# Long-endurance inspection drone

**Who and why**
- Our pipeline inspection department builds and repairs its own aircraft: 40 a year.
- It needs a twin-boom pusher fixed-wing drone that carries a day and night camera along remote lines, where there are no runways.

**Targets**
- Span at most 3.3 m. No piece over 1.6 m when packed.
- Dry mass 17 kg, take-off mass 22.5 kg. Never above 25 kg.
- 6 hours in the air at 22 m/s; 30 m/s at most.
- Climb 1.5 m/s at 25 kg.
- 4 g in turns and gusts at 25 kg.
- Land in a clearing 100 m across, touching down at 6 m/s or less.
- 100 W of electricity for everything on board except thrust.
- 30 minutes of controlled flight after the main electrical supply fails. Landing must still work then.

**Must fit**
- Our pneumatic catapult: up to 1,800 N, release at 22 m/s. Its forks take necks 10 mm in diameter and 6 mm wide, two on each flank, 206 mm apart.
- Our camera turret: 116 mm in diameter, 1.55 kg, 12 V, 15 W, four M4 screws on a 44 mm square. It must see all round from the horizon down, and be out of harm's way at landing.

**Environment**
- −10 to +40 °C, drizzle and cloud near freezing, grass and stubble.

**Cost**
- At most €9,000 for each aircraft, without the camera, including shop hours.
- Processes and suppliers are open.

## Design

## What the catapult, the wing and the clock ask for

At 22 m/s the air's dynamic pressure is 296 Pa. A wing of 0.81 m² carries 25 kg there at a lift coefficient of 245 / (296 × 0.81) = 1.02. A wing of 0.6 m² would need 1.38, about where the section stalls. The span limit of 3.3 m and this area give a centre chord of 282 mm, with outer panels that narrow to the tips.

I assume a lift-to-drag ratio of 10. Drag is then 22 N at 22.5 kg, or 490 W, and at 60% propeller efficiency about 810 W at the shaft.

| Choice | Taken | Alternative, and why it loses |
|---|---|---|
| Energy | Petrol | Batteries: 810 W × 6 h = 4.9 kWh, or 24 kg at 200 Wh/kg |
| Landing | Parachute and airbag | Belly landing: a 50 m slide plus about 100 m of approach over a 10 m hedge exceeds the clearing |
| Tail | Inverted V, two panels | Two fins and a tailplane: three surfaces to build, and more servos |
| Skins | Formed polycarbonate on foam | Laminated epoxy: lighter, but 14 skins and shells × 40 = 560 hand lay-ups a year against the cost aim |

## Wing: three tubes in a row

The centre spar is a 30/26 mm carbon tube. At 4 g and 25 kg it sees 327 N·m at the wing bolts: 327,000 / 1,155 mm³ = 283 MPa, against roughly 500 MPa for wrapped tube. The 21.9/20 outer tube carried right through would see over 1,000 MPa there.

A 25.9/22 joiner plugs 150 mm into the centre spar and sees 190 MPa at the panel root. Where it ends, the outer spar sees 248 MPa. Skins 1.1 mm thick give the shape and, with the printed tips, alone carry the last 440 mm of each panel, beyond the outer spar. Routed foam keeps them from buckling.

Four M5 bolts hold the wing to two aluminium rails. Aluminium sleeves take their preload, so the nylon ribs don't creep under it.

## Booms and tail

The booms are 26/24 tubes, 980 mm apart, which leaves 274 mm between each boom and the 406 mm propeller. A tail panel's load of 33 N (551 Pa × 0.12 m² × 0.5), 1.2 m behind the socket, gives 40 N·m, or 85 MPa in the boom. The wing's sockets hold 140 mm of boom, over five diameters, and the tail's 110 mm. The tail panels rise at 46° and meet on the centre plane, which ties the booms into a frame. Their tail volume is about 0.8.

## Launch and recovery loads

Catapult forces enter through four aluminium spools on longerons. If only one pair pushes, each spool takes 900 N at 8 mm from its seat: 7.2 N·m. A 3 kN preload in its M5 screw, 6 mm from the edge of the seat, resists 18 N·m.

The parachute is rated for 25 kg at 5 m/s. I allow an opening pull of 1,500 N on a 4 mm aluminium rib round the spar. Beside the eye's hole, 1,500 / 40 mm² = 37.5 MPa. The strip under the spar is weaker: 750 / (3.2 × 4) mm² = 59 MPa, against a yield of 276 MPa; bending and notch there are still to be worked out. The eye is about 750 mm behind the nose, within a few millimetres of the estimated balance point. The tank's middle lies at 738 mm, so burning fuel hardly shifts the balance.

A spring-loaded pilot chute throws the hatch open and draws the main bag. The latches have their own converter and fuse, straight from the battery. The 60-litre airbag must fill in less than the 10 s that a descent from 50 m takes, as its cover opens only under the open canopy, so its blower has to deliver more than 6 l/s.

## Engine, supply and moving axes

A 28 cc injected two-stroke gives 1.9 kW at 8,500 rpm. Less 140 W for the generator, and at 55% propeller efficiency, that leaves (968 − 540) W / 245 N = 1.7 m/s of climb at 25 kg. Four rubber buffers carry the engine.

A toothed belt turns the generator at twice the crank's speed. Its winding, 400 rpm per volt, gives 40 V and 100 W at 8,000 rpm. At 8,500 rpm it reaches 43 V, so its converters are rated for 60 V. Below about 2,600 rpm the 13.2 V, 5 Ah battery takes over.

| Axis | Needs | Has |
|---|---|---|
| Tail surface, 25° at 30 m/s, the worst | 551 Pa × 0.032 m² × 0.057 m × 0.38 = 0.38 N·m | 0.65 N·m rated |
| Camera lift | 19 N; 76 N in a 4 g turn | 60 N rated, 150 N peak |
| Crankshaft | 1,760 W for the propeller and 140 W for the generator, at 8,500 rpm: 2.1 N·m | 2.1 N·m rated |

One sealed servo type works all six surfaces, the throttle and both latches. The camera rides on two 10 mm rods with long ball bushes. A Tr8x2 screw lowers it 70 mm and locks itself. Raised, the turret's lowest point lies 3 mm above the skid's.

## Materials and processes at 40 a year

| Pieces | Material and process | What that asks of the shape |
|---|---|---|
| Pod shells, covers, wing and tail skins | Polycarbonate, vacuum-formed, routed | 2° of draft on the pod; elastic glue for thermal expansion |
| Cowl, hatch, fairings, sockets, tips, brackets | PA12, powder printed | No tools; thin walls with local bosses |
| Frames, floor, most ribs, webs | Birch plywood, laser-cut | Flat; tenons or printed cleats place the frames |
| Cores | Rigid foam, routed | Grooves open to one side |
| Control surfaces | Cedar, routed | Constant section |
| Firewall, engine plate, tray, small plates | Aluminium, laser-cut | Flat; any threads are tapped in jigs |
| Longerons, rails, lift blocks, clamps | Aluminium, milled | Stock bar |
| Spools, sleeves, spacers, pins | Aluminium, turned | Round |
| Tank, 7 litres | HDPE, rotationally moulded | Generous radii |

Tubes, engine, generator, camera, parachutes, airbag, cover hinges and servos are bought.

## Leads and fuel lines

Tail leads run inside the booms. They join the wing leads behind the spar and go forward along a channel in the tank's top. Plugs sit wherever wing, panels or booms part. Fuel passes an air-trap header tank before the pump. The pressure hose wears a fire sleeve.

## Building it and getting back in

Seam straps, nose, floor, frames, lift and longerons go into the lower shell. The tank slides in from behind; firewall and upper shell follow. Then come electronics and airbag, engine, wing, booms, tail and panels, and last the parachute and the covers. Six screws free the firewall from longerons and rails, so that the tank can slide out again.

The generator's slots are too short to lift the belt over a pulley flange. Both pulleys therefore come off with the belt, a slower service job that I accept.

## Check against the brief

- **Span 3.3 m:** met as drawn: 3,298 mm over the front corners of the swept tips. Tips only 2 mm longer would make it 3,302 mm. As 1 mm a side won't cover the tolerances of panels and joints, the tips must be shortened a little before release.
- **Packed length 1.6 m:** met. The longest piece is the pod with its probe, 1,379 mm.
- **Dry mass 17 kg:** missed. I estimate 18.9 kg with wiring, the price of formed skins on foam. Laminated skins would be lighter, but cost the 560 lay-ups; as 3.6 kg of fuel should still last 6 hours, will the department accept 18.9 kg?
- **Take-off mass:** 22.5 kg leaves 3.6 kg of fuel. A full tank, 5.2 kg, makes about 24.1 kg, under the 25 kg limit. To be weighed.
- **6 hours:** to be tested. 3.6 kg at 0.5 kg/kWh and 950 W, generator included, gives 7.6 h.
- **30 m/s at most:** tail and servos are worked out at this speed; the flight controller's limit has yet to be set and tested.
- **Climb 1.5 m/s:** to be tested; 1.7 m/s estimated.
- **4 g:** the tubes hold on paper; bonded ribs and sockets are to be tested.
- **Landing:** rated 5 m/s. In an 8 m/s wind it drifts 80 m from 50 m up, so the release must be aimed. To be tested, with the opening pull and the airbag's filling time.
- **100 W:** to be tested at cruise revs. It holds at 8,000 rpm; at 5,000 rpm, 25 V × 4 A gives 100 W before losses, but there the propeller's 254 mm pitch advances only 21 m/s, too slow for cruise. Cruise takes 810 W of the propeller's 1,760 W at 8,500 rpm, so about 8,500 × ∛(810 / 1,760) = 6,560 rpm: 32.8 V × 4 A = 131 W, which leaves 31 W for the losses in winding and rectifier. A winding of 480 rpm per volt would give 27 V × 4 A = 108 W there, and leave them only 8 W. Camera, radio, probe and engine electrics take 53 W, before the servos.
- **30 minutes on battery:** to be tested. 66 Wh at about 75 W lasts some 50 minutes; at −10 °C the cells must still give 38 Wh. The same battery feeds latches and blower, so the landing is to be tried at the end of those 30 minutes.
- **Catapult:** necks (10 mm, 6 mm wide) and spacing (206 mm) met; strength to be tested.
- **Camera:** mounting met, with four M4 screws on a 44 mm square. Protection is missed in part: raised, the turret still stands 8 mm out of the belly, and touches before the skid if the nose drops by more than about 1°. The view is missed in part: looking level aft, the belly hides the upper part of both windows, and the propeller turns in the picture. The lift must travel further both ways: at least 8 mm higher, to draw the turret into the belly, and lower, until both windows look out beneath it; the room for this under the front cover and round the motor has to be worked out. Will the department accept the propeller in the level view aft? The model that follows has neither change to the lift yet, and they hold up its release.
- **Weather:** to be tested. Sealed servos and a heated probe serve it. Wing, tail and propeller have no ice protection yet: what ice they can carry must be worked out, and the boards need a coating against drizzle drawn in round the turret.
- **€9,000:** not costed. Formed skins, printing without tools, flat-cut frames and one servo type serve it. Purchases and shop hours must be added up before release.

design.py (build123d, millimetres) builds the pieces and their assembly, and ends with product, the parts list, where each made piece names the folder of its shop programs. Its other words: bodies: what moves as one, the first standing still; joins: how the copies of a body hold; joints: a tree, each at 0 in the pose drawn; stops: copies that meet at the end of a range; loops: pins that close a linkage; couples: gears, screws, belts and cables; cables: drawn only; order: each copy with the way it comes from, and how far; show: about six seconds of the product at work; yearly: how many are made in a year; spec: the ratings, loads, sizes and flows of such a product; drives: what moves each axis; tools: tool points with their payload; balances: it walks, flies, swims or balances; unit: two parts of one bought reducer or screw; harnesses: wires and cables with their ends, holds and runs, cut to length. Part 1 of 5:

FILE: design.py
"""Twin-boom pusher observation drone: x forward from the nose, y to port, z up."""

import functools
import math

from build123d import *


# ---------------------------------------------------------------- general
# Polycarbonate is bonded with an elastic polyurethane glue, which takes up its greater expansion
BOND, SKIN_BOND = 0.1, 0.18  # glue lines: on an exact face, and on the free side or trimmed edge of a formed skin
GAP, SLIDE = 0.5, 0.3  # round covers and hatches; play of a sintered socket or neck
PLY, THIN_PLY, THICK_PLY = 4, 3, 6
CLEAR = {2: 2.2, 2.5: 2.9, 3: 3.4, 4: 4.5, 5: 5.5, 6: 6.6, 8: 8.2}  # clearance holes
PITCH = {2: 0.4, 2.5: 0.45, 3: 0.5, 4: 0.7, 5: 0.8, 6: 1, 8: 1.25, 10: 1}
PORT, STARBOARD = SIDES = (1, -1)

# ---------------------------------------------------------------- pod
WALL, PRINT_WALL = 1.5, 1.2
SEAM_Z = 80
DRAFT = math.tan(math.radians(2))
NOSE_X, POD_END = -62, -908
# x, half width, height of the widest line, top, its fullness, bottom, its fullness
POD = [
    (0, 6, 94, 100, 2, 88, 2),
    (-6, 19, 92, 113, 2, 76, 2),
    (-20, 36, 88, 129, 2.1, 63, 2),
    (-45, 54, 82, 150, 2.2, 50, 2),
    (NOSE_X, 63, SEAM_Z, 161, 2.2, 44, 2.1),
    (-140, 87, SEAM_Z, 190, 2.4, 25, 2.3),
    (-220, 99, SEAM_Z, 205, 2.5, 16, 2.4),
    (-320, 105, SEAM_Z, 217, 2.7, 10, 2.5),
    (-420, 106, SEAM_Z, 225, 2.8, 8, 2.5),
    (-565, 106, SEAM_Z, 231, 3.1, 8, 2.5),
    (-940, 106, SEAM_Z, 231, 3.1, 8, 2.5),
]
TOP = [row[:5] for row in POD]
BOTTOM = [row[:3] + row[5:] for row in POD]
POD_HALF, KEEL_Z = POD[-1][1], POD[-1][5]
NOSE_SPIGOT, PROBE_Z, PROBE_SEAT, PROBE_STEM, PROBE_LENGTH = 10, 94, 22, 32, 144
COVER_Z, COVER_END = 126, -369
COVER_SCREW_X, COVER_SCREW_Z, RIM_LAP, RIM_T = (-110, -354), 133, 14, 4.4
HATCH_Z, HATCH_END, HATCH_CORNER = 135, -600, 22
HATCH_HINGE_X, HINGE_PAD = (-420, -540), 2.8  # on the port rim
HATCH_RIB_X, HATCH_RIB, HATCH_TONGUE_X, BRIDLE_NOTCH = (-385, -465, -560), (3, 9), (-430, -500), (8, 18)
LANYARD_X, LANYARD_Z = -490, 181  # takes the ground crew's safety lanyard, which comes off before the launch
DECK_Z, TONGUE_X, TONGUE_HALF, TONGUE_LENGTH = 195.7, -628, 68, 26  # the cut for the wing
BELLY_FRONT, BELLY_END, FLOOR_Z = -420, -862, 42
BELLY_RIM = FLOOR_Z - GAP
# x, half width, rim, bottom, fullness
BELLY = [(x, half, BELLY_RIM, KEEL_Z, n) for x, half, n in
         ((-400, 93, 1.9), (-421, 94, 2.1), (-455, 98, 4.6), (-490, 98, 6), (-760, 98, 6), (-795, 98, 4.5), (-850, 94, 2), (-880, 93, 1.9))]
COWL = [(POD_END, POD_HALF, SEAM_Z, KEEL_Z, 2.5), (-950, 101, SEAM_Z, 2, 2.5), (-1000, 88, SEAM_Z, 0, 2.5),
        (-1050, 66, SEAM_Z, 2, 2.5), (-1085, 45, SEAM_Z, 8, 2.4), (-1108, 26, SEAM_Z, 18, 2.3)]
COWL_EDGE = [(-900, 71), (-1052, 52), (-1075, 40), (-1112, 23)]
COWL_FLANGE, COWL_SCREWS = 4, [(-86, 49), (0, 18), (86, 49)]
SKID_X, SKID_TURN, SKID_T = (-268, -410), 0.5, 1.5
RADOME_X, RADOME_D, RADOME_H = -104, 56, 13
LUG_X, LUG_D, LUG_WAIST, LUG_FLANGE, LUG_LENGTH = (-584, -790), 14, 10, 3, 12
LUG_SPIGOT_D, LUG_SPIGOT = 12, 2  # passes the skin and seats on the longeron
SKIN_SCREWS = [(-432, 86), (-646, 86), (-868, 73), (-884, 86), (-895, 74)]
BRACKET_SCREWS, BRACKET_W, TAPPING_PILOT = [(-377, 54), (-878, 33)], 12, 2.4  # at the hatch frame's foot, and under the floor's end
RIVET_D, RIVET_H, HATCH_RIVETS, COWL_RIVET = 7, 1.2, [(-385, 143), (-465, 146)], (-1046, 46)
BUMPER_X, BUMPER_Y, BUMPER_D, BUMPER_H = -670, 52, 20, 4
SWITCH_X, SWITCH_Z = (-318, -345), 100  # on the port flank
FAIRING = [(-612, 1), (-625, 9), (-650, 17), (-700, 22), (-800, 22), (-870, 18), (POD_END, 9)]  # x, flare at the wing root

# Inside the pod
NOSE_FRAME_X, LIFT_FRAME_X, HATCH_FRAME_X, TANK_FRAME_X = -128, -298, -371, -576  # rear faces
FLOOR_TOP, LIFT_FACE, TANK_FRAME_FACE = FLOOR_Z + PLY, LIFT_FRAME_X + THICK_PLY, TANK_FRAME_X + THICK_PLY
FLOOR_BEVEL, TENON_Y, TENON_W = 30, 66, 16
SEAM_LAP, SEAM_STRAP_T, CLEAT = 10, 1.2, (3, 3)
FIREWALL_T = 4
FIREWALL_X = POD_END + FIREWALL_T
LONGERON_X, LONGERON_Y, LONGERON_Z = -395, 97.5, (65, 79, 87, 95)
RAIL_Y, RAIL_H = 69, 12
LONGERON_END_SCREWS, RAIL_END_SCREW, END_THREAD = [(100.8, 80), (100.8, 90)], (77, DECK_Z - RAIL_H / 2), {3: 10, 4: 15}
WING_BOLT_X, WING_BOLT_Y = (-700, -832), 76
TANK_X, TANK_HALF, TANK_TOP, TANK_CORNER, TANK_EDGE, TANK_WALL = (-898, -577), 96, 182, 25, 8, 2.5
CHANNEL_HALF, CHANNEL_DEPTH, RAMP_LENGTH, RAMP_Z = 19, 12, 62, 100
TANK_PORTS = [(0, 62), (16, 152), (68, 62)]  # feed, vent, filler
PORT_D, FITTING_D, BUSHING_BORE, BUSHING_FLANGE, FITTING_OUT, FITTING_IN = 12, 8, 7.2, 2, 20, 16
TANK_PAD, VENT_SIZE, VENT_AT, PORT_HOLE = (130, 50), (16, 24), (75, 167), 20
RISER_BEND, RISER_REACH = (90, 29, 20), 285  # the vent's mouth lies high and forward: the tank overflows at 7 litres, with 5% of air
FILLER_THREAD, FILLER_CAP_THREAD, FILLER_OUT = 10, 12, 28
BREATHER_X, BREATHER_DROP, OVERBOARD_Z, COWL_DRAIN_X = -918, 15, 20, -1000
HEADER_X, HEADER_Z, HEADER_D, HEADER_LENGTH, HEADER_BARB_Y, HEADER_SCREW_Y, HEADER_FOOT = -940, 36, 30, 76, 31, 44, 3
CLUNK_D, CLUNK_LENGTH, CLUNK_REACH, CLUNK_Z = 10, 26, 100, 54
STRAP_X, STRAP_W, STRAP_T, STRAP_Y = (-665, -825), 25, 1, 81
SHELF_POST, POST_X, POST_Y, SHELF_HALF = 65, (-385, -556), 82, 97
SHELF_Z = FLOOR_TOP + SHELF_POST
SHELF_TOP = SHELF_Z + THIN_PLY
PACK_HALF, PACK_INSET = 93, 4
PILOT_X, PILOT_D, PILOT_H, PILOT_TOP = -512, 76, 22, 222
GUARD_X, GUARD_Y, GUARD_H = (-23.5, 43.5), (-25, 58), 27  # from the parachute latch's seat
TRAY_X, TRAY_SIZE, TRAY_T, DAMPER_H, DAMPER_PITCH = -446, (112, 184), 3, 8, (80, 132)
TRAY_Z = FLOOR_TOP + DAMPER_H
BOARD_SIZE, BOARD_T, BOARD_PITCH, BOARD_HOLE, BOARD_Y, PILLAR_H = (112, 90), 1.6, (102, 80), 3.2, 47, 5
BOARD_Z = TRAY_Z + TRAY_T + PILLAR_H
BATTERY_X, BATTERY_Y, BATTERY_SIZE = -331, -14, (54, 108, 68)
RADIO_Z, RADIO_SIZE, RADIO_PITCH = 158, (22, 84, 46), 64
BLOWER_X, BLOWER_Y, BLOWER_W, BLOWER_H, BLOWER_PITCH, BLOWER_BORE, GUARD_T = -538, -48, 40, 28, 32, 34, 4
AIRBAG_X, AIRBAG_HALF, AIRBAG_H, AIRBAG_COLLAR, AIRBAG_RING_T = (-800, -566), 78, 25, 1, 3
HEM_X, HEM_Y, HEM_STRIP, HEM_PITCH = -742, 84, (116, 10, 3), 48  # the bag's hems, clamped on both sides of the balance point
CHUTE_LATCH_X, CHUTE_LATCH_Y, BELLY_LATCH_X, BELLY_LATCH_Y = -465, -68, -455, 25
STUD_D, STUD_OUT, LATCH_SWING, LATCH_SHIFT = 5, 6, 70, 7
KEEPER_Y, KEEPER_W, KEEPER_T = -9, 14, 5
HINGE_W, HINGE_LEAF, HINGE_T, HINGE_R, HINGE_HOLE, HINGE_SWING = 30, 14, 1.2, 2.5, 9, 90
HINGE_PLATE = (10, 28, 3)
BELLY_HINGE_W, BELLY_LEAF, BELLY_HINGE_T, BELLY_HINGE_R, BELLY_HOLE_X, BELLY_PITCH = 40, 26, 1.5, 3.5, 15, (10, 20)
KEEL_PLATE, BELLY_SWING = (20, 30, 3), 179.5  # the airbag cover folds back flat on the cowl
TRUNK_TIE_Y, TRUNK_Z, LIFT_TIE, TURRET_TIE = 40, 103, (-62, 56), (-206, 30)

# Turret and its lift
TURRET_X, TURRET_D, BALL_Z, PAN_Z, TURRET_TOP, TURRET_PITCH, TURRET_HOLE = -200, 116, 68, 137, 162, 44, 124
BALL_HALF = 38
GUIDE_X, GUIDE_Y, GUIDE_D, STROKE = -277, 36, 10, 70
BLOCK_SIZE, CARRIAGE_SIZE, TURRET_PLATE_T, STOP_H = (30, 94, 10), (26, 104, 24), 4, 2
BLOCK_SCREW_Y, CARRIAGE_SCREW_Y, NUT_SCREW_Y, MOTOR_SCREW_Y = 24, 19, 8, 7.5
BUSH_D, BUSH_LENGTH, LEAD_D, LEAD_NUT_D, LEAD_FLANGE_T, LEAD_PITCH = 19, 55, 8, 10, 3, 2
THRUST_D, THRUST_W, THRUST_FLANGE = 16, 5, (18, 1.1)  # flanged ball bearing F688
COLLAR_D, COLLAR_H, COLLAR_SCREW = 20, 7, (2.5, 6.8, 3.8)
LEAD_HOLE, LEAD_NUT_HOLE, BLOCK_THREAD = 8.5, 10.2, 13
CARRIAGE_Z = TURRET_TOP - CARRIAGE_SIZE[2]
BUSH_Z = CARRIAGE_Z - 6
BLOCK_Z = (BUSH_Z - STROKE - STOP_H - BLOCK_SIZE[2], BUSH_Z + BUSH_LENGTH + STOP_H)

# ---------------------------------------------------------------- wing and tail
SKIN = 1.1
TRAILING_X, TRAILING_Z, INCIDENCE, SWEEP, DIHEDRAL = -914, DECK_Z + SKIN, 2, 1.8, 0.5
WING_SLOPE, WING_WEDGE, TAIL_SLOPE = math.tan(math.radians(INCIDENCE)), 0.265, 0.08  # flat-bottomed wing, symmetric tail
CHORD, CENTRE_HALF, ROOT_Y = 281, 468, 515
PLANFORM = [(-40, 282), (0, CHORD), (236, 275), (530, 256), (775, 217), (950, 175), (1043, 137), (1105, 92), (1135, 45)]  # span, chord
PANEL_END, TIP_END, PLUG = 1018, 1133, 10
WING_HINGE, FLAP_SPAN, AILERON_SPAN = 52, (2, 210), (212, 1016)
FLAP_SERVO_Y, AILERON_SERVO_Y = 92, 240
BREATHER_AT, BREATHER_D = (206, 98), 8
FLAP_DOWN, AILERON_SWING, RUDDER_SWING = 45, 20, 25
# Wing structure
RIB_Y, BOLT_RIB_W = (2, 50), 20
SPAR_X, SPAR_Z, SPAR_D, SPAR_BORE = 170, 12.5, 30, 26
JOINER_D, JOINER_BORE, JOINER_IN, JOINER_LENGTH, JOINER_LEAD = 25.9, 22, 150, 445, 1
OUTER_SPAR_D, OUTER_SPAR_BORE, OUTER_SPAR_LENGTH, OUTER_SPAR_IN = 21.9, 20, 500, 100  # bonded into the joiner's end
JOINER_END = ROOT_Y - JOINER_IN + JOINER_LENGTH
LEAD_GROOVE, SERVO_POCKET_W, SERVO_POCKET_DEPTH, POCKET_CORNER = 20, 62, 16, 6.5  # in the cores
CELL_W, CELL_WALL, WING_CELL_DEPTH, TAIL_CELL_DEPTH = 30, 5, 39.5, 23  # slots that lighten the cores: a skin spans 30, and buckles at 12 MPa
CENTRE_CELLS, TAIL_CELLS = [(84, CELL_W), (139, 19), (205, CELL_W), (240, CELL_W)], [(88, CELL_W), (123, CELL_W)]  # x, width
# from y, to y, x of each slot
PANEL_CELLS = [(58, 160, (208, 243)), (165, 268, (211, 246)), (125, 199, (76, 136)), (273, 390, (77, 112, 147, 214)), (395, 510, (80, 115, 150, 217)),
               (515, 630, (84, 119, 154)), (635, 750, (86, 121, 156)), (755, 875, (86, 121, 156)), (880, 1002, (80, 115))]
LOCK_X, LOCK_Z, LOCK_D, LOCK_IN, LOCK_LENGTH, LOCK_HOLE, LOCK_LEAD = 80, 7.5, 10, 25, 85, 10, 1
WIRE_X, WIRE_HOLE = 112, (26, 14)
EYE_X, EYE_Z, EYE_D, EYE_HOLE, EYE_T, EYE_WELL, BRIDLE_D = 165, 39, 18, 8, 4, 20, 4  # the parachute's eye, over the balance point
WING_BOLT_SEAT, WING_BOLT_WELL, HARNESS_X, HARNESS_HOLE = 13, 11, -790, (30, 40)
BOLT_SLEEVE_D, BOLT_SLEEVE_SHANK, BOLT_SLEEVE_HEAD_D, BOLT_SLEEVE_HOLE = 8, 11, WING_BOLT_WELL - SLIDE, 8.5  # round each wing bolt; the hole is the lower skin's
BOOM_Y, BOOM_Z, BOOM_D, BOOM_BORE, BOOM_FRONT, BOOM_LENGTH = 490, 180, 26, 24, -810, 1350
BOOM_LEAD, CLAMP_BORE, CLAMP_LEAD = 0.5, 26.1, 1  # lead-ins and sliding fit
SOCKET_END, SOCKET_D, NECK_D, NECK_LENGTH = -940, 32, 29, 10
SOCKET = [(-735, 3, 197, 193, 2), (-745, 10, 197, 181, 2.2), (-770, 16, 197, 167, 2.6), (-800, 18, 197, 163, 2.8), (-912, 18, 197, 163, 2.8)]
CLAMP_D, CLAMP_LENGTH, CLAMP_LUG, CLAMP_REACH, CLAMP_SCREW, CLAMP_SLIT, CLAMP_FILLET = 34, 22, 12, 26, 21.5, 1.5, 3.5
RELIEF_D, RELIEF_Y = 63, -30  # the saw cut that frees the clamping half
TAIL_X, TAIL_CHORD, TAIL_ANGLE, TAIL_HINGE = -2272, 170, 46, 57
TAIL_LENGTH = BOOM_Y / math.cos(math.radians(TAIL_ANGLE))
TAIL_SPAN, RUDDER_SPAN, TAIL_SERVO_Y = (38, 608), (40, 606), 168
SLEEVE_D, SLEEVE_LENGTH = 31, 212
TAIL_SPAR_X, TAIL_SPAR_Y, TAIL_SPAR_D, TAIL_SPAR_BORE, TAIL_SPAR_LENGTH = 150, 18, 10, 8, 600
APEX_X, APEX_PIN_Y, APEX_START, APEX_W, APEX_T, APEX_RADIUS, APEX_SEAT = (81, 147), 636, 626, 12, 3, 4, 6.5

# Servo, linkage and hinge strip; x runs forward from the hinge line, z out of the skin
SERVO_X, SERVO_H, SERVO_W, SERVO_LUGS, SERVO_FACE, SERVO_OUT = (-8, 28), 30, 15, (-12.5, 32.5), 9, -1
ARM, ARM_Y, HORN, ROD, BALL_D, BALL_W = 12, (1, 5), 14, 44, 4.8, 5
ROD_SLOPE = math.asin((HORN - ARM - SERVO_OUT) / ROD)
SERVO_AHEAD = ROD * math.cos(ROD_SLOPE)
FRAME_X, FRAME_SIZE, FRAME_T, WELL_SIZE, WELL_DEPTH, WELL_CORNER, SERVO_COVER_H = 10, (62, 54), 1.5, (56, 48), 10, 3.5, 16
HINGE_GAP, STRIP_W, STRIP_T, NOSE_LEAN = 0.6, 16, 0.5, 30
HORN_FOOT, HORN_BLADE = (-30, -9), 36

# ---------------------------------------------------------------- engine
CRANK_Z = 105
BUFFER_D, BUFFER_H, BUFFER_PITCH, BUFFER_PLATE = 20, 20, 76, 2
ENGINE_PLATE_T, ENGINE_PITCH, SPACER_D, SPACER_LENGTH = 4, 52, 10, 48
ENGINE_PLATE_X = POD_END - BUFFER_H - ENGINE_PLATE_T
ENGINE_X = ENGINE_PLATE_X - SPACER_LENGTH
# From the engine's mounting face and the crank's axis
CASE_D, CASE_END, CYLINDER_X, SHOULDER_X, SHAFT_D, SHAFT_END = 52, -68, -37, -107, 10, -178
CASE_SCREWS = [(-23, 6), (-6, 23), (-12, -20.5)]
THROTTLE_X, THROTTLE_Y, THROTTLE_Z, THROTTLE_SWING = 13, -36, 1, 40
PLUG_FOOT, PLUG_TOP, PLUG_LEAD = (-44, 0, 104), (-59, 0, 140), (-38, 0, 120)
BELT_PITCH, BELT_TEETH, BELT_W, CRANK_TEETH, GENERATOR_TEETH, BELT_CENTRES, BELT_ANGLE = 3, 70, 9, 40, 20, 59.2, 138
GENERATOR_YZ = (BELT_CENTRES * math.cos(math.radians(BELT_ANGLE)), BELT_CENTRES * math.sin(math.radians(BELT_ANGLE)))
GENERATOR_D, GENERATOR_SHAFT, GENERATOR_PCD, BRACKET_T = 42, 6, 25, 4
PULLEY_LENGTH, PULLEY_HUB, PULLEY_FLANGE = 20, 7.5, 1.2
SPINNER_D, SPINNER_LENGTH, SPINNER_PLATE_T, SPINNER_HUB, SPINNER_HUB_D, SPINNER_SEAT, SPINNER_PILOT = 94, 119, 3, 6, 30, 96, 10.1
PROP_X = SHOULDER_X - PULLEY_LENGTH - SPINNER_HUB - SPINNER_PLATE_T
PROP_PITCH, PROP_HUB, PROP_HUB_D, PROP_ANGLE, PROP_NUT_LENGTH = 254, 22, 36, 165, 66
BLADE = [(12, 22, 13), (30, 25, 10), (55, 30, 6), (85, 35, 4.5), (115, 35, 3.6), (145, 30, 2.8), (175, 22, 2), (203, 9, 1)]  # radius, chord, thickness
PUMP_X, PUMP_Y, PUMP_Z, PUMP_D, PUMP_H, PUMP_RING, PUMP_SCREW_Z, CLIP_T = -932, -76, 70, 36, 84, (79, 92), (112, 144), 4
ECU_Y, ECU_Z, ECU_SIZE, ECU_SCREWS = 75, 112, (22, 38, 70), [(13, -29), (-13, 29)]
IGNITION_Y, IGNITION_Z, IGNITION_SIZE, IGNITION_SCREWS = 40, 176, (22, 44, 28), [(-17, 0), (17, 0)]
FUSE_Y, FUSE_Z, FUSE_SIZE, FUSE_SCREWS = -40, 174, (22, 44, 28), [(-17, 9), (17, -9)]
GROMMET_Z, GROMMET_D, GROMMET_BORE = 178, 25, 20


# ================================================================ helpers
def block(x0, x1, y0, y1, z0, z1, mode=Mode.ADD):
    """A box between these faces, in the part being built."""
    with Locations(((x0 + x1) / 2, (y0 + y1) / 2, (z0 + z1) / 2)):
        Box(abs(x1 - x0), abs(y1 - y0), abs(z1 - z0), mode=mode)


def boss(d, start, end, mode=Mode.ADD):
    """A cylinder from point to point, in the part being built."""
    way = Vector(end) - Vector(start)
    add(Solid.make_cylinder(d / 2, way.length, Plane(Vector(start), z_dir=way)), mode=mode)


def bore(d, start, end):
    boss(d, start, end, Mode.SUBTRACT)


def turned(profile, plane=Plane.XY, mode=Mode.ADD):
    """Revolves (radius, height) points about the plane's normal, in the part being built."""
    face = Face(Wire.make_polygon([(r, 0, z) for r, z in profile]))
    add(plane * Solid.revolve(face, 360, Axis.Z), mode=mode)


def holes(d, centres):
    """Round holes in the sketch being built."""
    with Locations(*centres):
        Circle(d / 2, mode=Mode.SUBTRACT)


def windows(width, height, radius, centres):
    """Round-cornered openings in the sketch being built."""
    with Locations(*centres):
        RectangleRounded(width, height, radius, mode=Mode.SUBTRACT)


def tie_holes(x, y, upright=False):
    """Two holes for a cable tie, in the sketch being built."""
    with Locations(Pos(x, y) * Rot(0, 0, 90 * upright)):
        holes(5, pair(5.5))


def grid(across, along, centre=(0, 0)):
    return [(centre[0] + i * across / 2, centre[1] + j * along / 2) for i in SIDES for j in SIDES]


def pair(y):
    return [(0, y), (0, -y)]


def steps(start, end, count):
    return [start + (end - start) * k / (count - 1) for k in range(count)]


def facing(origin, way, x_dir=None):
    """The place at origin whose z points that way."""
    return Plane(Vector(origin), x_dir=x_dir, z_dir=way).location


def spot(place, x=0, y=0, z=0):
    return (place * Pos(x, y, z)).position


def heading(place, x=0, y=0, z=0):
    return spot(place, x, y, z) - place.position


def faired(rows, at):
    """The rows' values at a station, on a curve through them that never overshoots."""
    rates = [[(v - u) / (b[0] - a[0]) for u, v in zip(a, b)] for a, b in zip(rows, rows[1:])]
    inner = [[2 * p * q / (p + q) if p * q > 0 else 0 for p, q in zip(a, b)] for a, b in zip(rates, rates[1:])]
    slopes = [rates[0], *inner, rates[-1]]
    k = sum((at - row[0]) * (rows[-1][0] - rows[0][0]) > 0 for row in rows[1:-1])
    h = rows[k + 1][0] - rows[k][0]
    t = (at - rows[k][0]) / h
    return [(1 + 2 * t) * (1 - t) ** 2 * a + t * (1 - t) ** 2 * h * p + t * t * (3 - 2 * t) * b + t * t * (t - 1) * h * q
            for a, b, p, q in zip(rows[k], rows[k + 1], slopes[k], slopes[k + 1])][1:]


def curve(points):
    return Edge.make_spline(list(points), parameters=list(range(len(points))))


def loop(*runs):
    """A closed wire: a spline through each run of points, and lines between the runs."""
    edges = []
    for run, following in zip(runs, runs[1:] + runs[:1]):
        if len(run) > 1:
            edges.append(curve(run))
        if (Vector(run[-1]) - Vector(following[0])).length > 1e-6:
            edges.append(Edge.make_line(run[-1], following[0]))
    return Wire(edges)


def other_hand(piece):
    with BuildPart() as part:
        add(piece.mirror(Plane.XZ))
    return part.part


# ---------------------------------------------------------------- the pod's lines
def outside(rows, x, turn):
    """The point of a half body at x; turn runs from 0 (port rim) over the crown to pi."""
    half, rim, crown, n = faired(rows, x)
    c, s = math.cos(turn), abs(math.sin(turn))
    r = (abs(c) ** n + s ** n) ** (-1 / n)
    rise = (crown - rim) * r * s
    return Vector(x, (half - DRAFT * abs(rise)) * r * c, rim + rise)


def outward(rows, x, turn):
    along = outside(rows, x + 0.2, turn) - outside(rows, x - 0.2, turn)
    across = outside(rows, x, min(turn + 0.01, math.pi)) - outside(rows, x, max(turn - 0.01, 0))
    return across.cross(along).normalized() * math.copysign(1, rows[-1][3] - rows[-1][2])


def under(rows, x, turn, depth):
    """The point of that station which lies depth under the outer face."""
    n = outward(rows, x, turn)
    flat = Vector(0, n.Y, n.Z if math.sin(turn) > 1e-6 else 0)
    return outside(rows, x, turn) - flat * (depth / flat.length ** 2)


def turn_at(rows, x, z, depth=0):
    """The turn at which the port side, at that depth, passes height z."""
    low, high, rising = 0, math.pi / 2, rows[-1][3] > rows[-1][2]
    for _ in range(18):
        middle = (low + high) / 2
        low, high = (middle, high) if (under(rows, x, middle, depth).Z < z) == rising else (low, middle)
    return low


def flank(x, z, side=PORT):
    """The place on the pod's side at x and z, with its z pointing out of the skin."""
    rows = TOP if z > SEAM_Z else BOTTOM
    turn = turn_at(rows, x, z)
    turn = turn if side == PORT else math.pi - turn
    n = outward(rows, x, turn)
    return facing(outside(rows, x, turn), n, Vector(1, 0, 0) - n * n.X)


def half_width(x, z, depth=WALL + SKIN_BOND):
    rows = TOP if z > SEAM_Z else BOTTOM
    return under(rows, x, turn_at(rows, x, z, depth), depth).Y


def arch(rows, x, depth=0, turns=(0, math.pi), count=25):
    return [under(rows, x, turn, depth) for turn in steps(*turns, count)]


def stations(front, rear, count):
    """Stations that stand closer toward the nose, where the lines bend most."""
    return [-root ** 2 for root in steps(math.sqrt(-front), math.sqrt(-rear), count)]


def shell(rows, xs, outer, inner, turns=lambda x: (0, math.pi), count=25):
    """The wall between two depths under a half body's face."""
    return Solid.make_loft([loop(arch(rows, x, outer, turns(x), count), arch(rows, x, inner, turns(x), count)[::-1]) for x in xs])


def frame_face(x):
    """The inside of the pod at x, laid flat: X across, Y up."""
    top, bottom = ([Vector(p.Y, p.Z) for p in arch(rows, x, WALL + SKIN_BOND)] for rows in (TOP, BOTTOM))
    return Face(loop(top, [top[-1], *bottom[-2:0:-1], top[0]]))


def deck_edge(front, rear, z):
    """The pod's inside on the port side at height z, in plan."""
    return [Vector(x, half_width(x, z)) for x in steps(front, rear, 24)]


def deck_face(front, rear, z, wider):
    port = [p + Vector(0, wider) for p in deck_edge(front, rear, z)]
    return Face(loop(port, [Vector(p.X, -p.Y) for p in port[::-1]]))


# ---------------------------------------------------------------- the aerofoils
def nose_rounding(u, reach, power):
    return 1 - (1 - min(math.sqrt(u) / reach, 1)) ** power


def wing_foil(u, face):
    """Height over the chord line, in chords, at u from the leading edge; face: 1 upper, -1 lower."""
    lower = -WING_SLOPE * (1 - u) * nose_rounding(u, 0.55, 3)
    thickness = WING_WEDGE * (1 - u) * nose_rounding(u, 0.85, 1.3)
    return lower + thickness * (face > 0)


def tail_foil(u, face):
    return face * TAIL_SLOPE * (1 - u) * nose_rounding(u, 0.72, 2)


def foil_line(foil, chord, y, face, grow, aft=0):
    """One face from the leading edge back to x = aft, grown outward from the skin's inside; x counts from the trailing edge."""
    def point(root):
        return Vector(chord * (1 - root ** 2), y, chord * foil(root ** 2, face))

    points = [Vector(chord + grow, y, 0)]
    for root in steps(0, math.sqrt(1 - aft / chord), 19)[1:]:
        way = (point(root + 0.002) - point(root - 0.002)).normalized()
        points.append(point(root) + Vector(way.Z, 0, -way.X) * face * grow)
    points[-1] = point(root) + Vector(0, 0, -face * grow / way.X)
    return points


def foil_ring(foil, chord, y, grow, aft=0):
    return loop(foil_line(foil, chord, y, 1, grow, aft), foil_line(foil, chord, y, -1, grow, aft)[::-1])


def foil_prism(foil, chord, y0, y1, grow, aft=0):
    return Solid.extrude(Face(foil_ring(foil, chord, y0, grow, aft)), (0, y1 - y0, 0))


def skin_ring(foil, chord, y, face, aft):
    outer, inner = (foil_line(foil, chord, y, face, grow, aft) for grow in (SKIN, 0))
    butt = Vector(0, 0, face * SKIN_BOND / 2)
    return loop([outer[0] + butt, *outer[1:]], [*inner[:0:-1], inner[0] + butt])


def rib_face(foil, chord, aft):
    upper, lower = ([Vector(p.X, p.Z) for p in foil_line(foil, chord, 0, face, -SKIN_BOND, aft)] for face in SIDES)
    return Face(loop(upper, lower[::-1]))


def foil_z(foil, chord, x, face):
    return chord * foil(1 - x / chord, face)


def camber_z(chord, x):
    return sum(foil_z(wing_foil, chord, x, face) for face in SIDES) / 2


def chord_at(y):
    return faired(PLANFORM, y)[0]


def hinge_frame(hinge, slope, y):
    """On the hinge line in the flat underside: x forward, z out of the skin."""
    return facing((hinge, y, -slope * hinge - SKIN * math.hypot(1, slope)), (-slope, 0, -1), (1, 0, -slope))


def web_x(hinge):
    return hinge + HINGE_GAP + SKIN


def levelled(slope, grow):
    """From an aerofoil's frame to the one in which its flat underside, grown so far, lies on z = 0."""
    return Pos(0, 0, grow) * Rot(0, -math.degrees(math.atan(slope)), 0)


def servo_window(hinge, slope, y):
    """The opening for a servo frame's well, in plan."""
    with BuildSketch() as window:
        with Locations((spot(hinge_frame(hinge, slope, y), SERVO_AHEAD + FRAME_X).X, y)):
            RectangleRounded(WELL_SIZE[0] + 2 * GAP, WELL_SIZE[1] + 2 * GAP, WELL_CORNER + GAP)
    return window.sketch


# ---------------------------------------------------------------- frames of reference
WING = Pos(TRAILING_X, 0, TRAILING_Z) * Rot(0, -INCIDENCE, 0)
ROOT = {s: Pos(0, s * ROOT_Y, 0) * Rot(0, 0, s * SWEEP) * Rot(s * DIHEDRAL, 0, 0) for s in SIDES}
PANEL = {s: WING * ROOT[s] for s in SIDES}
TAIL = {s: Pos(TAIL_X, s * BOOM_Y, BOOM_Z) * Rot(-s * TAIL_ANGLE, 0, 0) for s in SIDES}  # the span runs along -s y
ENGINE = Pos(ENGINE_X, 0, CRANK_Z)
WING_CORE, TAIL_CORE = levelled(WING_SLOPE, -SKIN_BOND), levelled(TAIL_SLOPE, -SKIN_BOND)
RADOME = facing(outside(TOP, RADOME_X, math.pi / 2), outward(TOP, RADOME_X, math.pi / 2), (0, 1, 0))
UP, DOWN, FORE, AFT, LEFT, RIGHT = (0, 0, 1), (0, 0, -1), (1, 0, 0), (-1, 0, 0), (0, 1, 0), (0, -1, 0)


def longeron_section():
    back = [(round(half_width(LUG_X[1], z), 2), z) for z in LONGERON_Z]
    return [(LONGERON_Y, LONGERON_Z[0]), *back, (LONGERON_Y, LONGERON_Z[-1])]


def rail_section():
    back = [(round(half_width(LUG_X[1], z), 2), z) for z in steps(DECK_Z - RAIL_H, DECK_Z, 3)]
    return [(RAIL_Y, DECK_Z - RAIL_H), *back, (RAIL_Y, DECK_Z)]


def bracket_screw(x, z, side=PORT):
    at = flank(x, z, side)
    out = heading(at, z=1)
    return facing(at.position, (0, out.Y, out.Z))


def lug_seat(x, side):
    """The middle of the longeron's lowest facet, with z pointing outward."""
    low, high = (Vector(x, side * y, z) for y, z in longeron_section()[1:3])
    return facing((low + high) / 2, (high - low).cross(Vector(side, 0, 0)), FORE)


def hatch_hinge_places():
    """Both hinges on one line: y along it, x toward the hatch, z out of the skin."""
    seats = [flank(x, HATCH_Z + GAP - HINGE_HOLE) for x in HATCH_HINGE_X]
    pins = [spot(seat, 0, -HINGE_HOLE, HINGE_R + BOND / 2) for seat in seats]
    line = (pins[0] - pins[1]).normalized()
    leaves = [line.cross(heading(seat, z=1)) for seat in seats]
    return [facing(pin, leaf.cross(line), leaf) for pin, leaf in zip(pins, leaves)]


HINGE_AT = hatch_hinge_places()
BELLY_HINGE = facing((BELLY_END + GAP / 2, 0, KEEL_Z - BELLY_HINGE_R), DOWN, FORE)
FLANK_SCREW_AT = [bracket_screw(x, z, s) for x, z in BRACKET_SCREWS for s in SIDES]


def hinge_screws(hinges, leaves):
    """The screws' seats; leaf 1 is on the cover, -1 on the pod."""
    return [at * Pos(leaf * HINGE_HOLE, s * HINGE_HOLE, HINGE_T - HINGE_R) for at in hinges for leaf in leaves for s in SIDES]


def belly_screws(leaf):
    return [BELLY_HINGE * Pos(x, y, BELLY_HINGE_T - BELLY_HINGE_R) for x, y in grid(*BELLY_PITCH, (leaf * BELLY_HOLE_X, 0))]


def skin_holes(piece):
    """(place, diameter) of the holes drilled through a shell."""
    seam = {upper: [(facing((x, s * POD_HALF, z), (0, s, 0)), CLEAR[3]) for x, z in SKIN_SCREWS if (z > SEAM_Z) == upper for s in SIDES]
            for upper in (True, False)}
    return {
        "lower": seam[False] + [(lug_seat(x, s) * Pos(0, 0, LUG_SPIGOT), LUG_SPIGOT_D + GAP) for x in LUG_X for s in SIDES]
        + [(at, CLEAR[3]) for at in belly_screws(-1) + FLANK_SCREW_AT],
        "upper": seam[True] + [(flank(x, SWITCH_Z), CLEAR[6]) for x in SWITCH_X] + [(at, CLEAR[2.5]) for at in hinge_screws(HINGE_AT, [-1])],
        "cover": [(flank(x, COVER_SCREW_Z, s), CLEAR[4]) for s in SIDES for x in COVER_SCREW_X] + [(RADOME, 12)],
        "hatch": [(at, CLEAR[2.5]) for at in hinge_screws(HINGE_AT, [1])] + [(flank(LANYARD_X, LANYARD_Z, STARBOARD), CLEAR[5])],
        "belly": [(at, CLEAR[3]) for at in belly_screws(1)],
    }[piece]


def drill_skin(piece):
    add([Solid.make_cylinder(d / 2, 8, Plane(at * Pos(0, 0, -6))) for at, d in skin_holes(piece)], mode=Mode.SUBTRACT)


def rivet_head(at, out):
    """Sintered with its wall, in the part being built."""
    turned([(0, -GAP), (RIVET_D / 2, -GAP), (RIVET_D / 2, 0.3), (RIVET_D / 4, RIVET_H), (0, RIVET_H)], Plane(at, z_dir=out))


# ================================================================ pod
def make_lower_shell():
    with BuildPart() as part:
        add(shell(BOTTOM, stations(NOSE_X - BOND, POD_END + BOND, 22), 0, WALL))
        split(bisect_by=Plane.XY.offset(SEAM_Z - SKIN_BOND / 2), keep=Keep.BOTTOM)
        block(BELLY_END, BELLY_FRONT, -2 * POD_HALF, 2 * POD_HALF, 0, FLOOR_Z, Mode.SUBTRACT)
        bore(TURRET_HOLE, (TURRET_X, 0, 0), (TURRET_X, 0, BALL_Z))
        drill_skin("lower")
    return part.part


def make_upper_shell():
    with BuildPart() as part:
        add(shell(TOP, stations(NOSE_X - BOND, POD_END + BOND, 22), 0, WALL))
        split(bisect_by=Plane.XY.offset(SEAM_Z + SKIN_BOND / 2), keep=Keep.TOP)
        with BuildSketch(Plane.XZ) as opening:
            Polygon((0, COVER_Z), (0, 320), (HATCH_END, 320), (HATCH_END, HATCH_Z), (COVER_END, HATCH_Z), (COVER_END, COVER_Z), align=None)
            fillet(opening.vertices().sort_by_distance((HATCH_END, HATCH_Z))[0], HATCH_CORNER)
        extrude(amount=2 * POD_HALF, both=True, mode=Mode.SUBTRACT)
        extrude(wing_cut(), amount=60, dir=UP, mode=Mode.SUBTRACT)
        drill_skin("upper")
    return part.part


def wing_cut():
    """What the wing takes out of the upper shell, in plan; a tongue stays over the leading edge."""
    wide = POD_HALF - 12
    with BuildSketch(Plane.XY.offset(DECK_Z)) as cut:
        with BuildLine():
            Polyline((TONGUE_X, TONGUE_HALF), (TONGUE_X, wide), (POD_END - 20, wide), (POD_END - 20, -wide), (TONGUE_X, -wide), (TONGUE_X, -TONGUE_HALF))
            ThreePointArc((TONGUE_X, -TONGUE_HALF), (TONGUE_X - TONGUE_LENGTH, 0), (TONGUE_X, TONGUE_HALF))
        make_face()
        fillet(cut.vertices().filter_by_position(Axis.Y, -TONGUE_HALF, TONGUE_HALF), 12)
    return cut.sketch


def make_nose_cap():
    def ring(x, depth):
        top, bottom = arch(TOP, x, depth, count=13), arch(BOTTOM, x, depth, count=13)
        return loop(top, [top[-1], *bottom[-2:0:-1], top[0]])

    spigot_end = NOSE_X - NOSE_SPIGOT
    with BuildPart() as part:
        add(Solid.make_loft([ring(NOSE_X * share ** 1.5, 0) for share in steps(0, 1, 9)]))
        add(Solid.make_loft([ring(x, WALL + SKIN_BOND) for x in steps(NOSE_X, spigot_end, 3)]))
        add(Solid.make_loft([ring(x, depth) for x, depth in zip(steps(-10, spigot_end - 1, 7), (1.6, 1.6, 1.6, 1.8, 2.5, 3.1, 3.2))]), mode=Mode.SUBTRACT)
        boss(18, (-6, 0, PROBE_Z), (-PROBE_SEAT, 0, PROBE_Z))
        bore(CLEAR[8], (1, 0, PROBE_Z), (-PROBE_SEAT, 0, PROBE_Z))
    return part.part


def make_front_cover():
    with BuildPart() as part:
        add(shell(TOP, stations(NOSE_X - GAP, COVER_END + GAP, 14), 0, WALL))
        split(bisect_by=Plane.XY.offset(COVER_Z + GAP), keep=Keep.TOP)
        drill_skin("cover")
    return part.part


@functools.cache
def make_port_cover_rim():
    def lap(x):
        return turn_at(TOP, x, COVER_Z - RIM_LAP), turn_at(TOP, x, COVER_Z + RIM_LAP)

    with BuildPart() as part:
        add(shell(TOP, stations(NOSE_X - NOSE_SPIGOT - 8, COVER_END + 5, 14), WALL + 2 * BOND, WALL + RIM_T, lap, 9))
        for x in COVER_SCREW_X:
            at = flank(x, COVER_SCREW_Z)
            boss(10, spot(at, z=-WALL - 1), spot(at, z=-WALL - 8))
            bore(5, spot(at), spot(at, z=-WALL - 9))  # seat of an M4 heat-set insert
    return part.part


def make_starboard_cover_rim():
    return other_hand(make_port_cover_rim())


def make_parachute_hatch():
    stud_z = SHELF_TOP + WELL_DEPTH + STUD_OUT
    web_y, rim_y = CHUTE_LATCH_Y - 23, GAP - half_width(CHUTE_LATCH_X, HATCH_Z, WALL)
    in_wall = [(-half_width(CHUTE_LATCH_X, z, WALL / 2), z) for z in (HATCH_Z + 20, HATCH_Z + 2)]
    with BuildPart() as part:
        add(shell(TOP, steps(COVER_END - GAP, HATCH_END - 5, 8), 0, WALL))
        with BuildSketch(Plane.XZ) as side_view:
            Polygon((0, HATCH_Z + GAP), (0, 320), (HATCH_END + 2 * GAP, 320), (HATCH_END + 2 * GAP, HATCH_Z + GAP), align=None)
            fillet(side_view.vertices().sort_by_distance((HATCH_END, HATCH_Z))[0], HATCH_CORNER)
        extrude(amount=2 * POD_HALF, both=True, mode=Mode.INTERSECT)
        with BuildSketch(Plane.YZ.offset(CHUTE_LATCH_X)):  # the web that carries the latch stud
            Polygon((web_y, stud_z - 3), (web_y, HATCH_Z + 12), *in_wall, (rim_y, HATCH_Z + 2), (rim_y, stud_z - 3), align=None)
        extrude(amount=5, both=True)
        boss(STUD_D, (CHUTE_LATCH_X, web_y, stud_z), (CHUTE_LATCH_X, web_y + 8.5, stud_z))
        for x in HATCH_RIB_X:
            foot = turn_at(TOP, x, HATCH_Z + 8)
            add(shell(TOP, (x + HATCH_RIB[0] / 2, x - HATCH_RIB[0] / 2), WALL / 2, HATCH_RIB[1], lambda _: (foot, math.pi - foot)))
        for x in HATCH_TONGUE_X:  # tongues inside the pod's rim keep the stud under its latch
            face = GAP - half_width(x, HATCH_Z, WALL)
            block(x - 8, x + 8, face, face + 2.5, HATCH_Z - 6, HATCH_Z + 10)
        for at in HINGE_AT:
            add(at * Solid.make_box(HINGE_LEAF - HINGE_R, HINGE_W, HINGE_PAD, Plane((HINGE_R + GAP, -HINGE_W / 2, -HINGE_R - HINGE_PAD))))
        seat = Pos(PILOT_X, 0, PILOT_TOP) * tube(PILOT_D - 16, PILOT_D - 22, 10)  # the pilot chute's spring presses here
        add(seat & Solid.make_loft([loop(arch(TOP, x, WALL / 2)) for x in steps(PILOT_X + PILOT_D / 2, PILOT_X - PILOT_D / 2, 3)]))
        for at in (flank(x, z, STARBOARD) for x, z in HATCH_RIVETS):
            rivet_head(at.position, heading(at, z=1))
        block(HATCH_END, HATCH_END + BRIDLE_NOTCH[1], -BRIDLE_NOTCH[0] / 2, BRIDLE_NOTCH[0] / 2, DECK_Z, 320, Mode.SUBTRACT)
        drill_skin("hatch")
    return part.part


def make_airbag_cover():
    with BuildPart() as part:
        add(shell(BELLY, steps(BELLY_FRONT - 4 * GAP, BELLY_END + GAP, 56), 0, WALL))
        drill_skin("belly")
    return part.part


def make_airbag_catch():
    """Bonded inside the airbag cover; its tongue stands in a slot of the floor and keeps the stud over the latch."""
    stud_z = FLOOR_Z - WELL_DEPTH - STUD_OUT - KEEL_Z - WALL
    with BuildPart() as part:
        with BuildSketch():
            RectangleRounded(26, 24, 3)
        extrude(amount=2)
        with BuildSketch(Plane.XZ):
            Polygon((-10, 2), (10, 2), (3.5, stud_z + 3), (-3.5, stud_z + 3), align=None)
        extrude(amount=2.5, both=True)
        boss(STUD_D, (0, 0, stud_z), (0, 10.5, stud_z))
        block(-KEEPER_W / 2, KEEPER_W / 2, KEEPER_Y - KEEPER_T / 2, KEEPER_Y + KEEPER_T / 2, 2, FLOOR_TOP + 1 - KEEL_Z - WALL)
        chamfer(part.edges().group_by(Axis.Z)[-1], 1.5)
    return part.part


def make_hinge_plate():
    """A tapped backing plate, bonded inside the skin."""
    with BuildPart() as part:
        with BuildSketch():
            RectangleRounded(*HINGE_PLATE[:2], 2)
            holes(2.5, pair(HINGE_HOLE))
        extrude(amount=HINGE_PLATE[2])
    return part.part


def make_keel_plate():
    """Backs a leaf of the airbag cover's hinge."""
    with BuildPart() as part:
        with BuildSketch():
            RectangleRounded(*KEEL_PLATE[:2], 3)
            holes(3, grid(*BELLY_PITCH))
        extrude(amount=KEEL_PLATE[2])
    return part.part


def make_cowl():
    with BuildPart() as part:
        add(shell(COWL, steps(POD_END, COWL[-1][0], 12), 0, PRINT_WALL))
        add(shell(COWL, (POD_END, POD_END - COWL_FLANGE), PRINT_WALL / 2, 16))
        for middle in (0.98, math.pi - 0.98):  # strakes
            add(Solid.make_loft([loop(arch(COWL, x, -high, (middle - 0.03, middle + 0.03), 3), arch(COWL, x, PRINT_WALL / 2, (middle + 0.07, middle - 0.07), 3))
                                 for x, high in zip(steps(POD_END - 5, -1005, 5), (5, 5, 4.5, 3, 0.5))]))
        with BuildSketch(Plane.XZ):
            Polygon(*COWL_EDGE[::-1], (COWL_EDGE[0][0], 160), (COWL_EDGE[-1][0], 160), align=None)
        extrude(amount=2 * POD_HALF, both=True, mode=Mode.SUBTRACT)
        for y, z in COWL_SCREWS:
            bore(CLEAR[3], (POD_END, y, z), (POD_END - COWL_FLANGE, y, z))
        rivet = turn_at(COWL, *COWL_RIVET)
        for turn in (rivet, math.pi - rivet):
            rivet_head(outside(COWL, COWL_RIVET[0], turn), outward(COWL, COWL_RIVET[0], turn))
        nipple, keel = (BREATHER_X, TANK_PORTS[1][0]), faired(COWL, BREATHER_X)[2]  # the tank breathes overboard here
        boss(4.4, (*nipple, keel + 0.9), (*nipple, OVERBOARD_Z))
        bore(2.2, (*nipple, 0), (*nipple, OVERBOARD_Z))
        bore(5, (COWL_DRAIN_X, 0, -1), (COWL_DRAIN_X, 0, 3))  # drain
    return part.part


def make_skid():
    with BuildPart() as part:
        add(shell(BOTTOM, steps(SKID_X[0] + 2, SKID_X[1] - 2, 7), -SKID_T, -BOND, lambda x: (math.pi / 2 - SKID_TURN, math.pi / 2 + SKID_TURN), 11))
        with BuildSketch():
            with Locations((sum(SKID_X) / 2, 0)):
                RectangleRounded(SKID_X[0] - SKID_X[1], 92, 30)
        extrude(amount=SEAM_Z, mode=Mode.INTERSECT)
    return part.part


def make_radome():
    crown = Solid.make_loft([loop(arch(TOP, x, -BOND)) for x in steps(RADOME_X + 40, RADOME_X - 40, 7)])
    r = RADOME_D / 2
    with BuildPart() as part:
        turned([(0, -10), (r + 2, -10), (r - 2, RADOME_H), (0, RADOME_H)])
        fillet(part.edges().sort_by(Axis.Z)[-1], 4)
        turned([(0, -10), (r - 1, -10), (r - 5, RADOME_H - 2), (0, RADOME_H - 2)], mode=Mode.SUBTRACT)
        add(RADOME.inverse() * crown, mode=Mode.SUBTRACT)
    return part.part


@functools.cache
def make_port_root_fairing():
    """The fillet between the pod's flank and the wing's underside."""
    def ring(x):
        flare, crest = faired(FAIRING, x)[0], DECK_Z + 10
        inner = arch(TOP, x, -BOND, (turn_at(TOP, x, crest), turn_at(TOP, x, DECK_Z - 8 - 1.5 * flare)), 7)
        foot, lip = inner[-1] + Vector(0, 0.9, 0), Vector(x, half_width(x, DECK_Z, 0) + flare + 1, DECK_Z - 1)
        waist = (foot + lip) / 2 + Vector(0, -0.12 * flare, 0.15 * flare)
        return loop(inner, [foot, waist, lip], [Vector(x, lip.Y - 1, DECK_Z + 2)], [inner[0] + Vector(0, 0.6 * flare + 1, 0)])

    with BuildPart() as part:
        add(Solid.make_loft([ring(FAIRING[0][0] + (POD_END - FAIRING[0][0]) * share ** 1.4) for share in steps(0, 1, 14)]))
        add(WING * foil_prism(wing_foil, CHORD, 0, 2 * POD_HALF, SKIN + 2 * BOND), mode=Mode.SUBTRACT)
        block(POD_END, HARNESS_X, 0, 2 * POD_HALF, DECK_Z, DECK_Z + 20, Mode.SUBTRACT)
    return part.part


def make_starboard_root_fairing():
    return other_hand(make_port_root_fairing())


def make_catapult_lug():
    """The spool that the catapult's fork takes; z runs from its outer face toward the pod."""
    r, waist, spigot, hole, seat = LUG_D / 2, LUG_WAIST / 2, LUG_SPIGOT_D / 2, CLEAR[5] / 2, LUG_LENGTH + LUG_SPIGOT
    with BuildPart() as part:
        turned([(hole, 0), (r, 0), (r, LUG_FLANGE), (waist, LUG_FLANGE), (waist, LUG_LENGTH - LUG_FLANGE), (r, LUG_LENGTH - LUG_FLANGE),
                (r, LUG_LENGTH), (spigot, LUG_LENGTH), (spigot, seat - 0.3), (spigot - 0.3, seat), (hole, seat)])
    return part.part


# ---------------------------------------------------------------- the pod's structure
def longeron_threads(side):
    """(place, size), each just outside the longeron's back."""
    return [(lug_seat(x, side) * Pos(0, 0, 1), 5) for x in LUG_X] + [(facing((x, side * (POD_HALF - 1), z), (0, side, 0)), 3) for x, z in SKIN_SCREWS]


@functools.cache
def make_port_longeron():
    with BuildPart() as part:
        with BuildSketch(Plane.YZ.offset(FIREWALL_X)):
            Polygon(*longeron_section(), align=None)
        extrude(amount=LONGERON_X - FIREWALL_X)
        for at, d in longeron_threads(PORT):
            bore(d, spot(at), spot(at, z=LONGERON_Y - POD_HALF))
        for y, z in LONGERON_END_SCREWS:
            bore(3, (FIREWALL_X, y, z), (FIREWALL_X + END_THREAD[3], y, z))
    return part.part


def make_starboard_longeron():
    return other_hand(make_port_longeron())

@functools.cache
def make_port_saddle_rail():
    """Takes the wing bolts. Its back is bonded to the shell, its front end lies in the tank frame and the firewall is screwed to its rear."""
    with BuildPart() as part:
        with BuildSketch(Plane.YZ.offset(FIREWALL_X)):
            Polygon(*rail_section(), align=None)
        extrude(amount=TANK_FRAME_FACE - FIREWALL_X)
        for x in WING_BOLT_X:
            bore(5, (x, WING_BOLT_Y, DECK_Z), (x, WING_BOLT_Y, DECK_Z - RAIL_H))
        bore(4, (FIREWALL_X, *RAIL_END_SCREW), (FIREWALL_X + END_THREAD[4], *RAIL_END_SCREW))
    return part.part


def make_starboard_saddle_rail():
    return other_hand(make_port_saddle_rail())


def strap_face(x):
    return half_width(x, SEAM_Z - SEAM_LAP) - SEAM_STRAP_T


@functools.cache
def make_port_seam_strap():
    """Backs the shells' seam ahead of the longeron; its cleats place three frames."""
    def ring(x):
        lower, upper = ([Vector(x, half_width(x, z), z) for z in steps(start, start + SEAM_LAP, 3)] for start in (SEAM_Z - SEAM_LAP, SEAM_Z))
        return loop(lower, upper, *[[Vector(x, strap_face(x), SEAM_Z + s * SEAM_LAP)] for s in SIDES])

    with BuildPart() as part:
        add(Solid.make_loft([ring(x) for x in stations(NOSE_X - NOSE_SPIGOT - GAP, LONGERON_X + GAP, 14)]))
        for rear, thickness in ((NOSE_FRAME_X, PLY), (LIFT_FRAME_X, THICK_PLY), (HATCH_FRAME_X, PLY)):
            for x in (rear - BOND - CLEAT[0], rear + thickness + BOND):
                block(x, x + CLEAT[0], strap_face(rear + thickness) - CLEAT[1], strap_face(x) + GAP, SEAM_Z - 6, SEAM_Z + 8)
    return part.part


def make_starboard_seam_strap():
    return other_hand(make_port_seam_strap())


def strap_reliefs(x):
    """Flats on which a frame slides down between the seam straps, in the sketch being built."""
    with Locations(*[(s * (strap_face(x) - BOND + 10), 0) for s in SIDES]):
        Rectangle(20, 2 * (SEAM_Z + SEAM_LAP + BOND), mode=Mode.SUBTRACT)


def floor_tenons():
    """Cuts a frame off at the floor and leaves two tenons, in the sketch being built."""
    Rectangle(300, 2 * FLOOR_TOP, mode=Mode.SUBTRACT)
    with Locations(*[(s * TENON_Y, FLOOR_TOP) for s in SIDES]):
        Rectangle(TENON_W, 2 * PLY)


def bracket(screw, low, high, inner):
    """A knee between the floor and the lower shell, the same on both sides."""
    at = Pos(-screw[0], 0, 0) * bracket_screw(*screw)
    back = [Vector(-BRACKET_W / 2, half_width(screw[0] + BRACKET_W / 2, z), z) for z in steps(low, high, 5)]
    with BuildPart() as part:
        extrude(Face(loop(back, *[[Vector(-BRACKET_W / 2, inner, z)] for z in (high, low)])), amount=BRACKET_W, dir=FORE)
        bore(TAPPING_PILOT, spot(at), spot(at, z=-10.5))
    return part.part


def make_frame_bracket():
    return bracket(BRACKET_SCREWS[0], FLOOR_TOP, FLOOR_TOP + 17, 89)


def make_floor_bracket():
    return bracket(BRACKET_SCREWS[1], FLOOR_Z - 15, FLOOR_Z, 74)


def make_nose_frame():
    with BuildPart() as part:
        with BuildSketch():
            add(frame_face(NOSE_FRAME_X + PLY))
            strap_reliefs(NOSE_FRAME_X + PLY)
            windows(300, 200, 1, [(0, COVER_Z - RIM_LAP - 3 + 100)])
            holes(22, [(s * 54, 86) for s in SIDES])
            windows(60, 26, 10, [(0, 58)])
            holes(CLEAR[3], [(s * 14, PROBE_Z) for s in SIDES])
        extrude(amount=PLY)
    return part.part


def make_lift_frame():
    with BuildPart() as part:
        with BuildSketch():
            add(frame_face(LIFT_FACE))
            strap_reliefs(LIFT_FACE)
            windows(20, 2 * RIM_LAP + 32, 2, [(s * (half_width(LIFT_FRAME_X, COVER_Z) + 2), COVER_Z + 8) for s in SIDES])
            windows(70, 76, 12, [(0, 117)])
            windows(28, 44, 10, [(s * 66, 126) for s in SIDES])
            windows(28, 26, 10, [(s * 66, 83) for s in SIDES])
            tie_holes(*LIFT_TIE, upright=True)
            holes(CLEAR[4], [(s * BLOCK_SCREW_Y, z + BLOCK_SIZE[2] / 2) for s in SIDES for z in BLOCK_Z])
        extrude(amount=THICK_PLY)
    return part.part


def make_hatch_frame():
    with BuildPart() as part:
        with BuildSketch():
            add(frame_face(HATCH_FRAME_X + PLY))
            strap_reliefs(HATCH_FRAME_X + PLY)
            floor_tenons()
            windows(76, 44, 10, [(s * 44, 96) for s in SIDES])
            holes(CLEAR[3], [(s * RADIO_PITCH / 2, RADIO_Z) for s in SIDES])
        extrude(amount=PLY)
    return part.part


def make_tank_frame():
    """Ties the saddle rails to the longerons, which lie in its notches."""
    with BuildPart() as part:
        with BuildSketch():
            add(frame_face(TANK_FRAME_FACE))
            floor_tenons()
            for y, low, high in ((LONGERON_Y, LONGERON_Z[0], LONGERON_Z[-1]), (RAIL_Y, DECK_Z - RAIL_H, DECK_Z)):
                with Locations(*[(s * (y - BOND + 15), (low + high) / 2) for s in SIDES]):
                    Rectangle(30, high - low + BOND, mode=Mode.SUBTRACT)
            windows(50, 30, 8, [(0, TRUNK_Z)])
            for s in SIDES:
                tie_holes(s * TRUNK_TIE_Y, TRUNK_Z)
            windows(50, 20, 8, [(0, 71)])
            holes(40, [(s * 45, 148) for s in SIDES])
            windows(14, 28, 5, [(0, TOP[-1][3])])  # way of the bridle
        extrude(amount=THICK_PLY)
    return part.part


POSTS = [(x, s * POST_Y) for x in POST_X for s in SIDES]
DAMPERS = grid(*DAMPER_PITCH, (TRAY_X, 0))
BLOWER_SCREWS = grid(BLOWER_PITCH, BLOWER_PITCH, (BLOWER_X, BLOWER_Y))
PILLARS = [p for s in SIDES for p in grid(*BOARD_PITCH, (0, s * BOARD_Y))]
WING_BOLTS = [(x, s * WING_BOLT_Y) for s in SIDES for x in WING_BOLT_X]
HEM_SCREWS = [(HEM_X + k * HEM_PITCH, s * HEM_Y) for s in SIDES for k in (-1, 0, 1)]
GUARD_SCREWS = [(CHUTE_LATCH_X + x, CHUTE_LATCH_Y + GUARD_Y[1] - 4) for x in (GUARD_X[0] + 4, GUARD_X[1] - 4)]


def floor_plan():
    """The floor's upper face."""
    with BuildSketch() as plan:
        add(deck_face(LIFT_FRAME_X, FIREWALL_X, FLOOR_Z, PLY * math.tan(math.radians(FLOOR_BEVEL))))
        with Locations(*[(FIREWALL_X, s * TENON_Y) for s in SIDES]):
            Rectangle(2 * FIREWALL_T, TENON_W)
        for rear, thickness in ((HATCH_FRAME_X, PLY), (TANK_FRAME_X, THICK_PLY)):
            with Locations(*[(rear + thickness / 2, s * TENON_Y) for s in SIDES]):
                Rectangle(thickness + 2 * BOND, TENON_W + 2 * BOND, mode=Mode.SUBTRACT)
        windows(STRAP_W + 2, 40, 1, [(x, s * (STRAP_Y + 20)) for x in STRAP_X for s in SIDES])
        windows(STRAP_W + 2, 4, 1, [(BATTERY_X, BATTERY_Y + s * (BATTERY_SIZE[1] / 2 + 2)) for s in SIDES])
        holes(CLEAR[3], POSTS + DAMPERS + BLOWER_SCREWS)
        holes(4, HEM_SCREWS)  # barrels of the M3 tee nuts
        holes(BLOWER_BORE, [(BLOWER_X, BLOWER_Y)])
        windows(KEEPER_W + LATCH_SHIFT + 4, KEEPER_T + 2 * SLIDE, 1, [(BELLY_LATCH_X + LATCH_SHIFT / 2, KEEPER_Y)])
        holes(20, [(BLOWER_X + 12, 56)])  # way of the latch servo's lead
    return plan.sketch


def make_floor():
    """Its long edges are bevelled to lie on the shell."""
    flare = math.tan(math.radians(FLOOR_BEVEL))
    with BuildPart() as part:
        extrude(floor_plan(), amount=PLY, dir=UP)
        for s in SIDES:
            edge = [Vector(p.X, s * p.Y) for p in deck_edge(LIFT_FRAME_X + 1, FIREWALL_X - 1, FLOOR_Z)]
            wedge = [(0, -s * flare, -1), (0, s * flare * (PLY + 1), PLY + 1), (0, s * PLY * 2, -1)]
            add(Solid.make_loft([Wire.make_polygon([p + Vector(corner) for corner in wedge]) for p in edge]), mode=Mode.SUBTRACT)
    return part.part
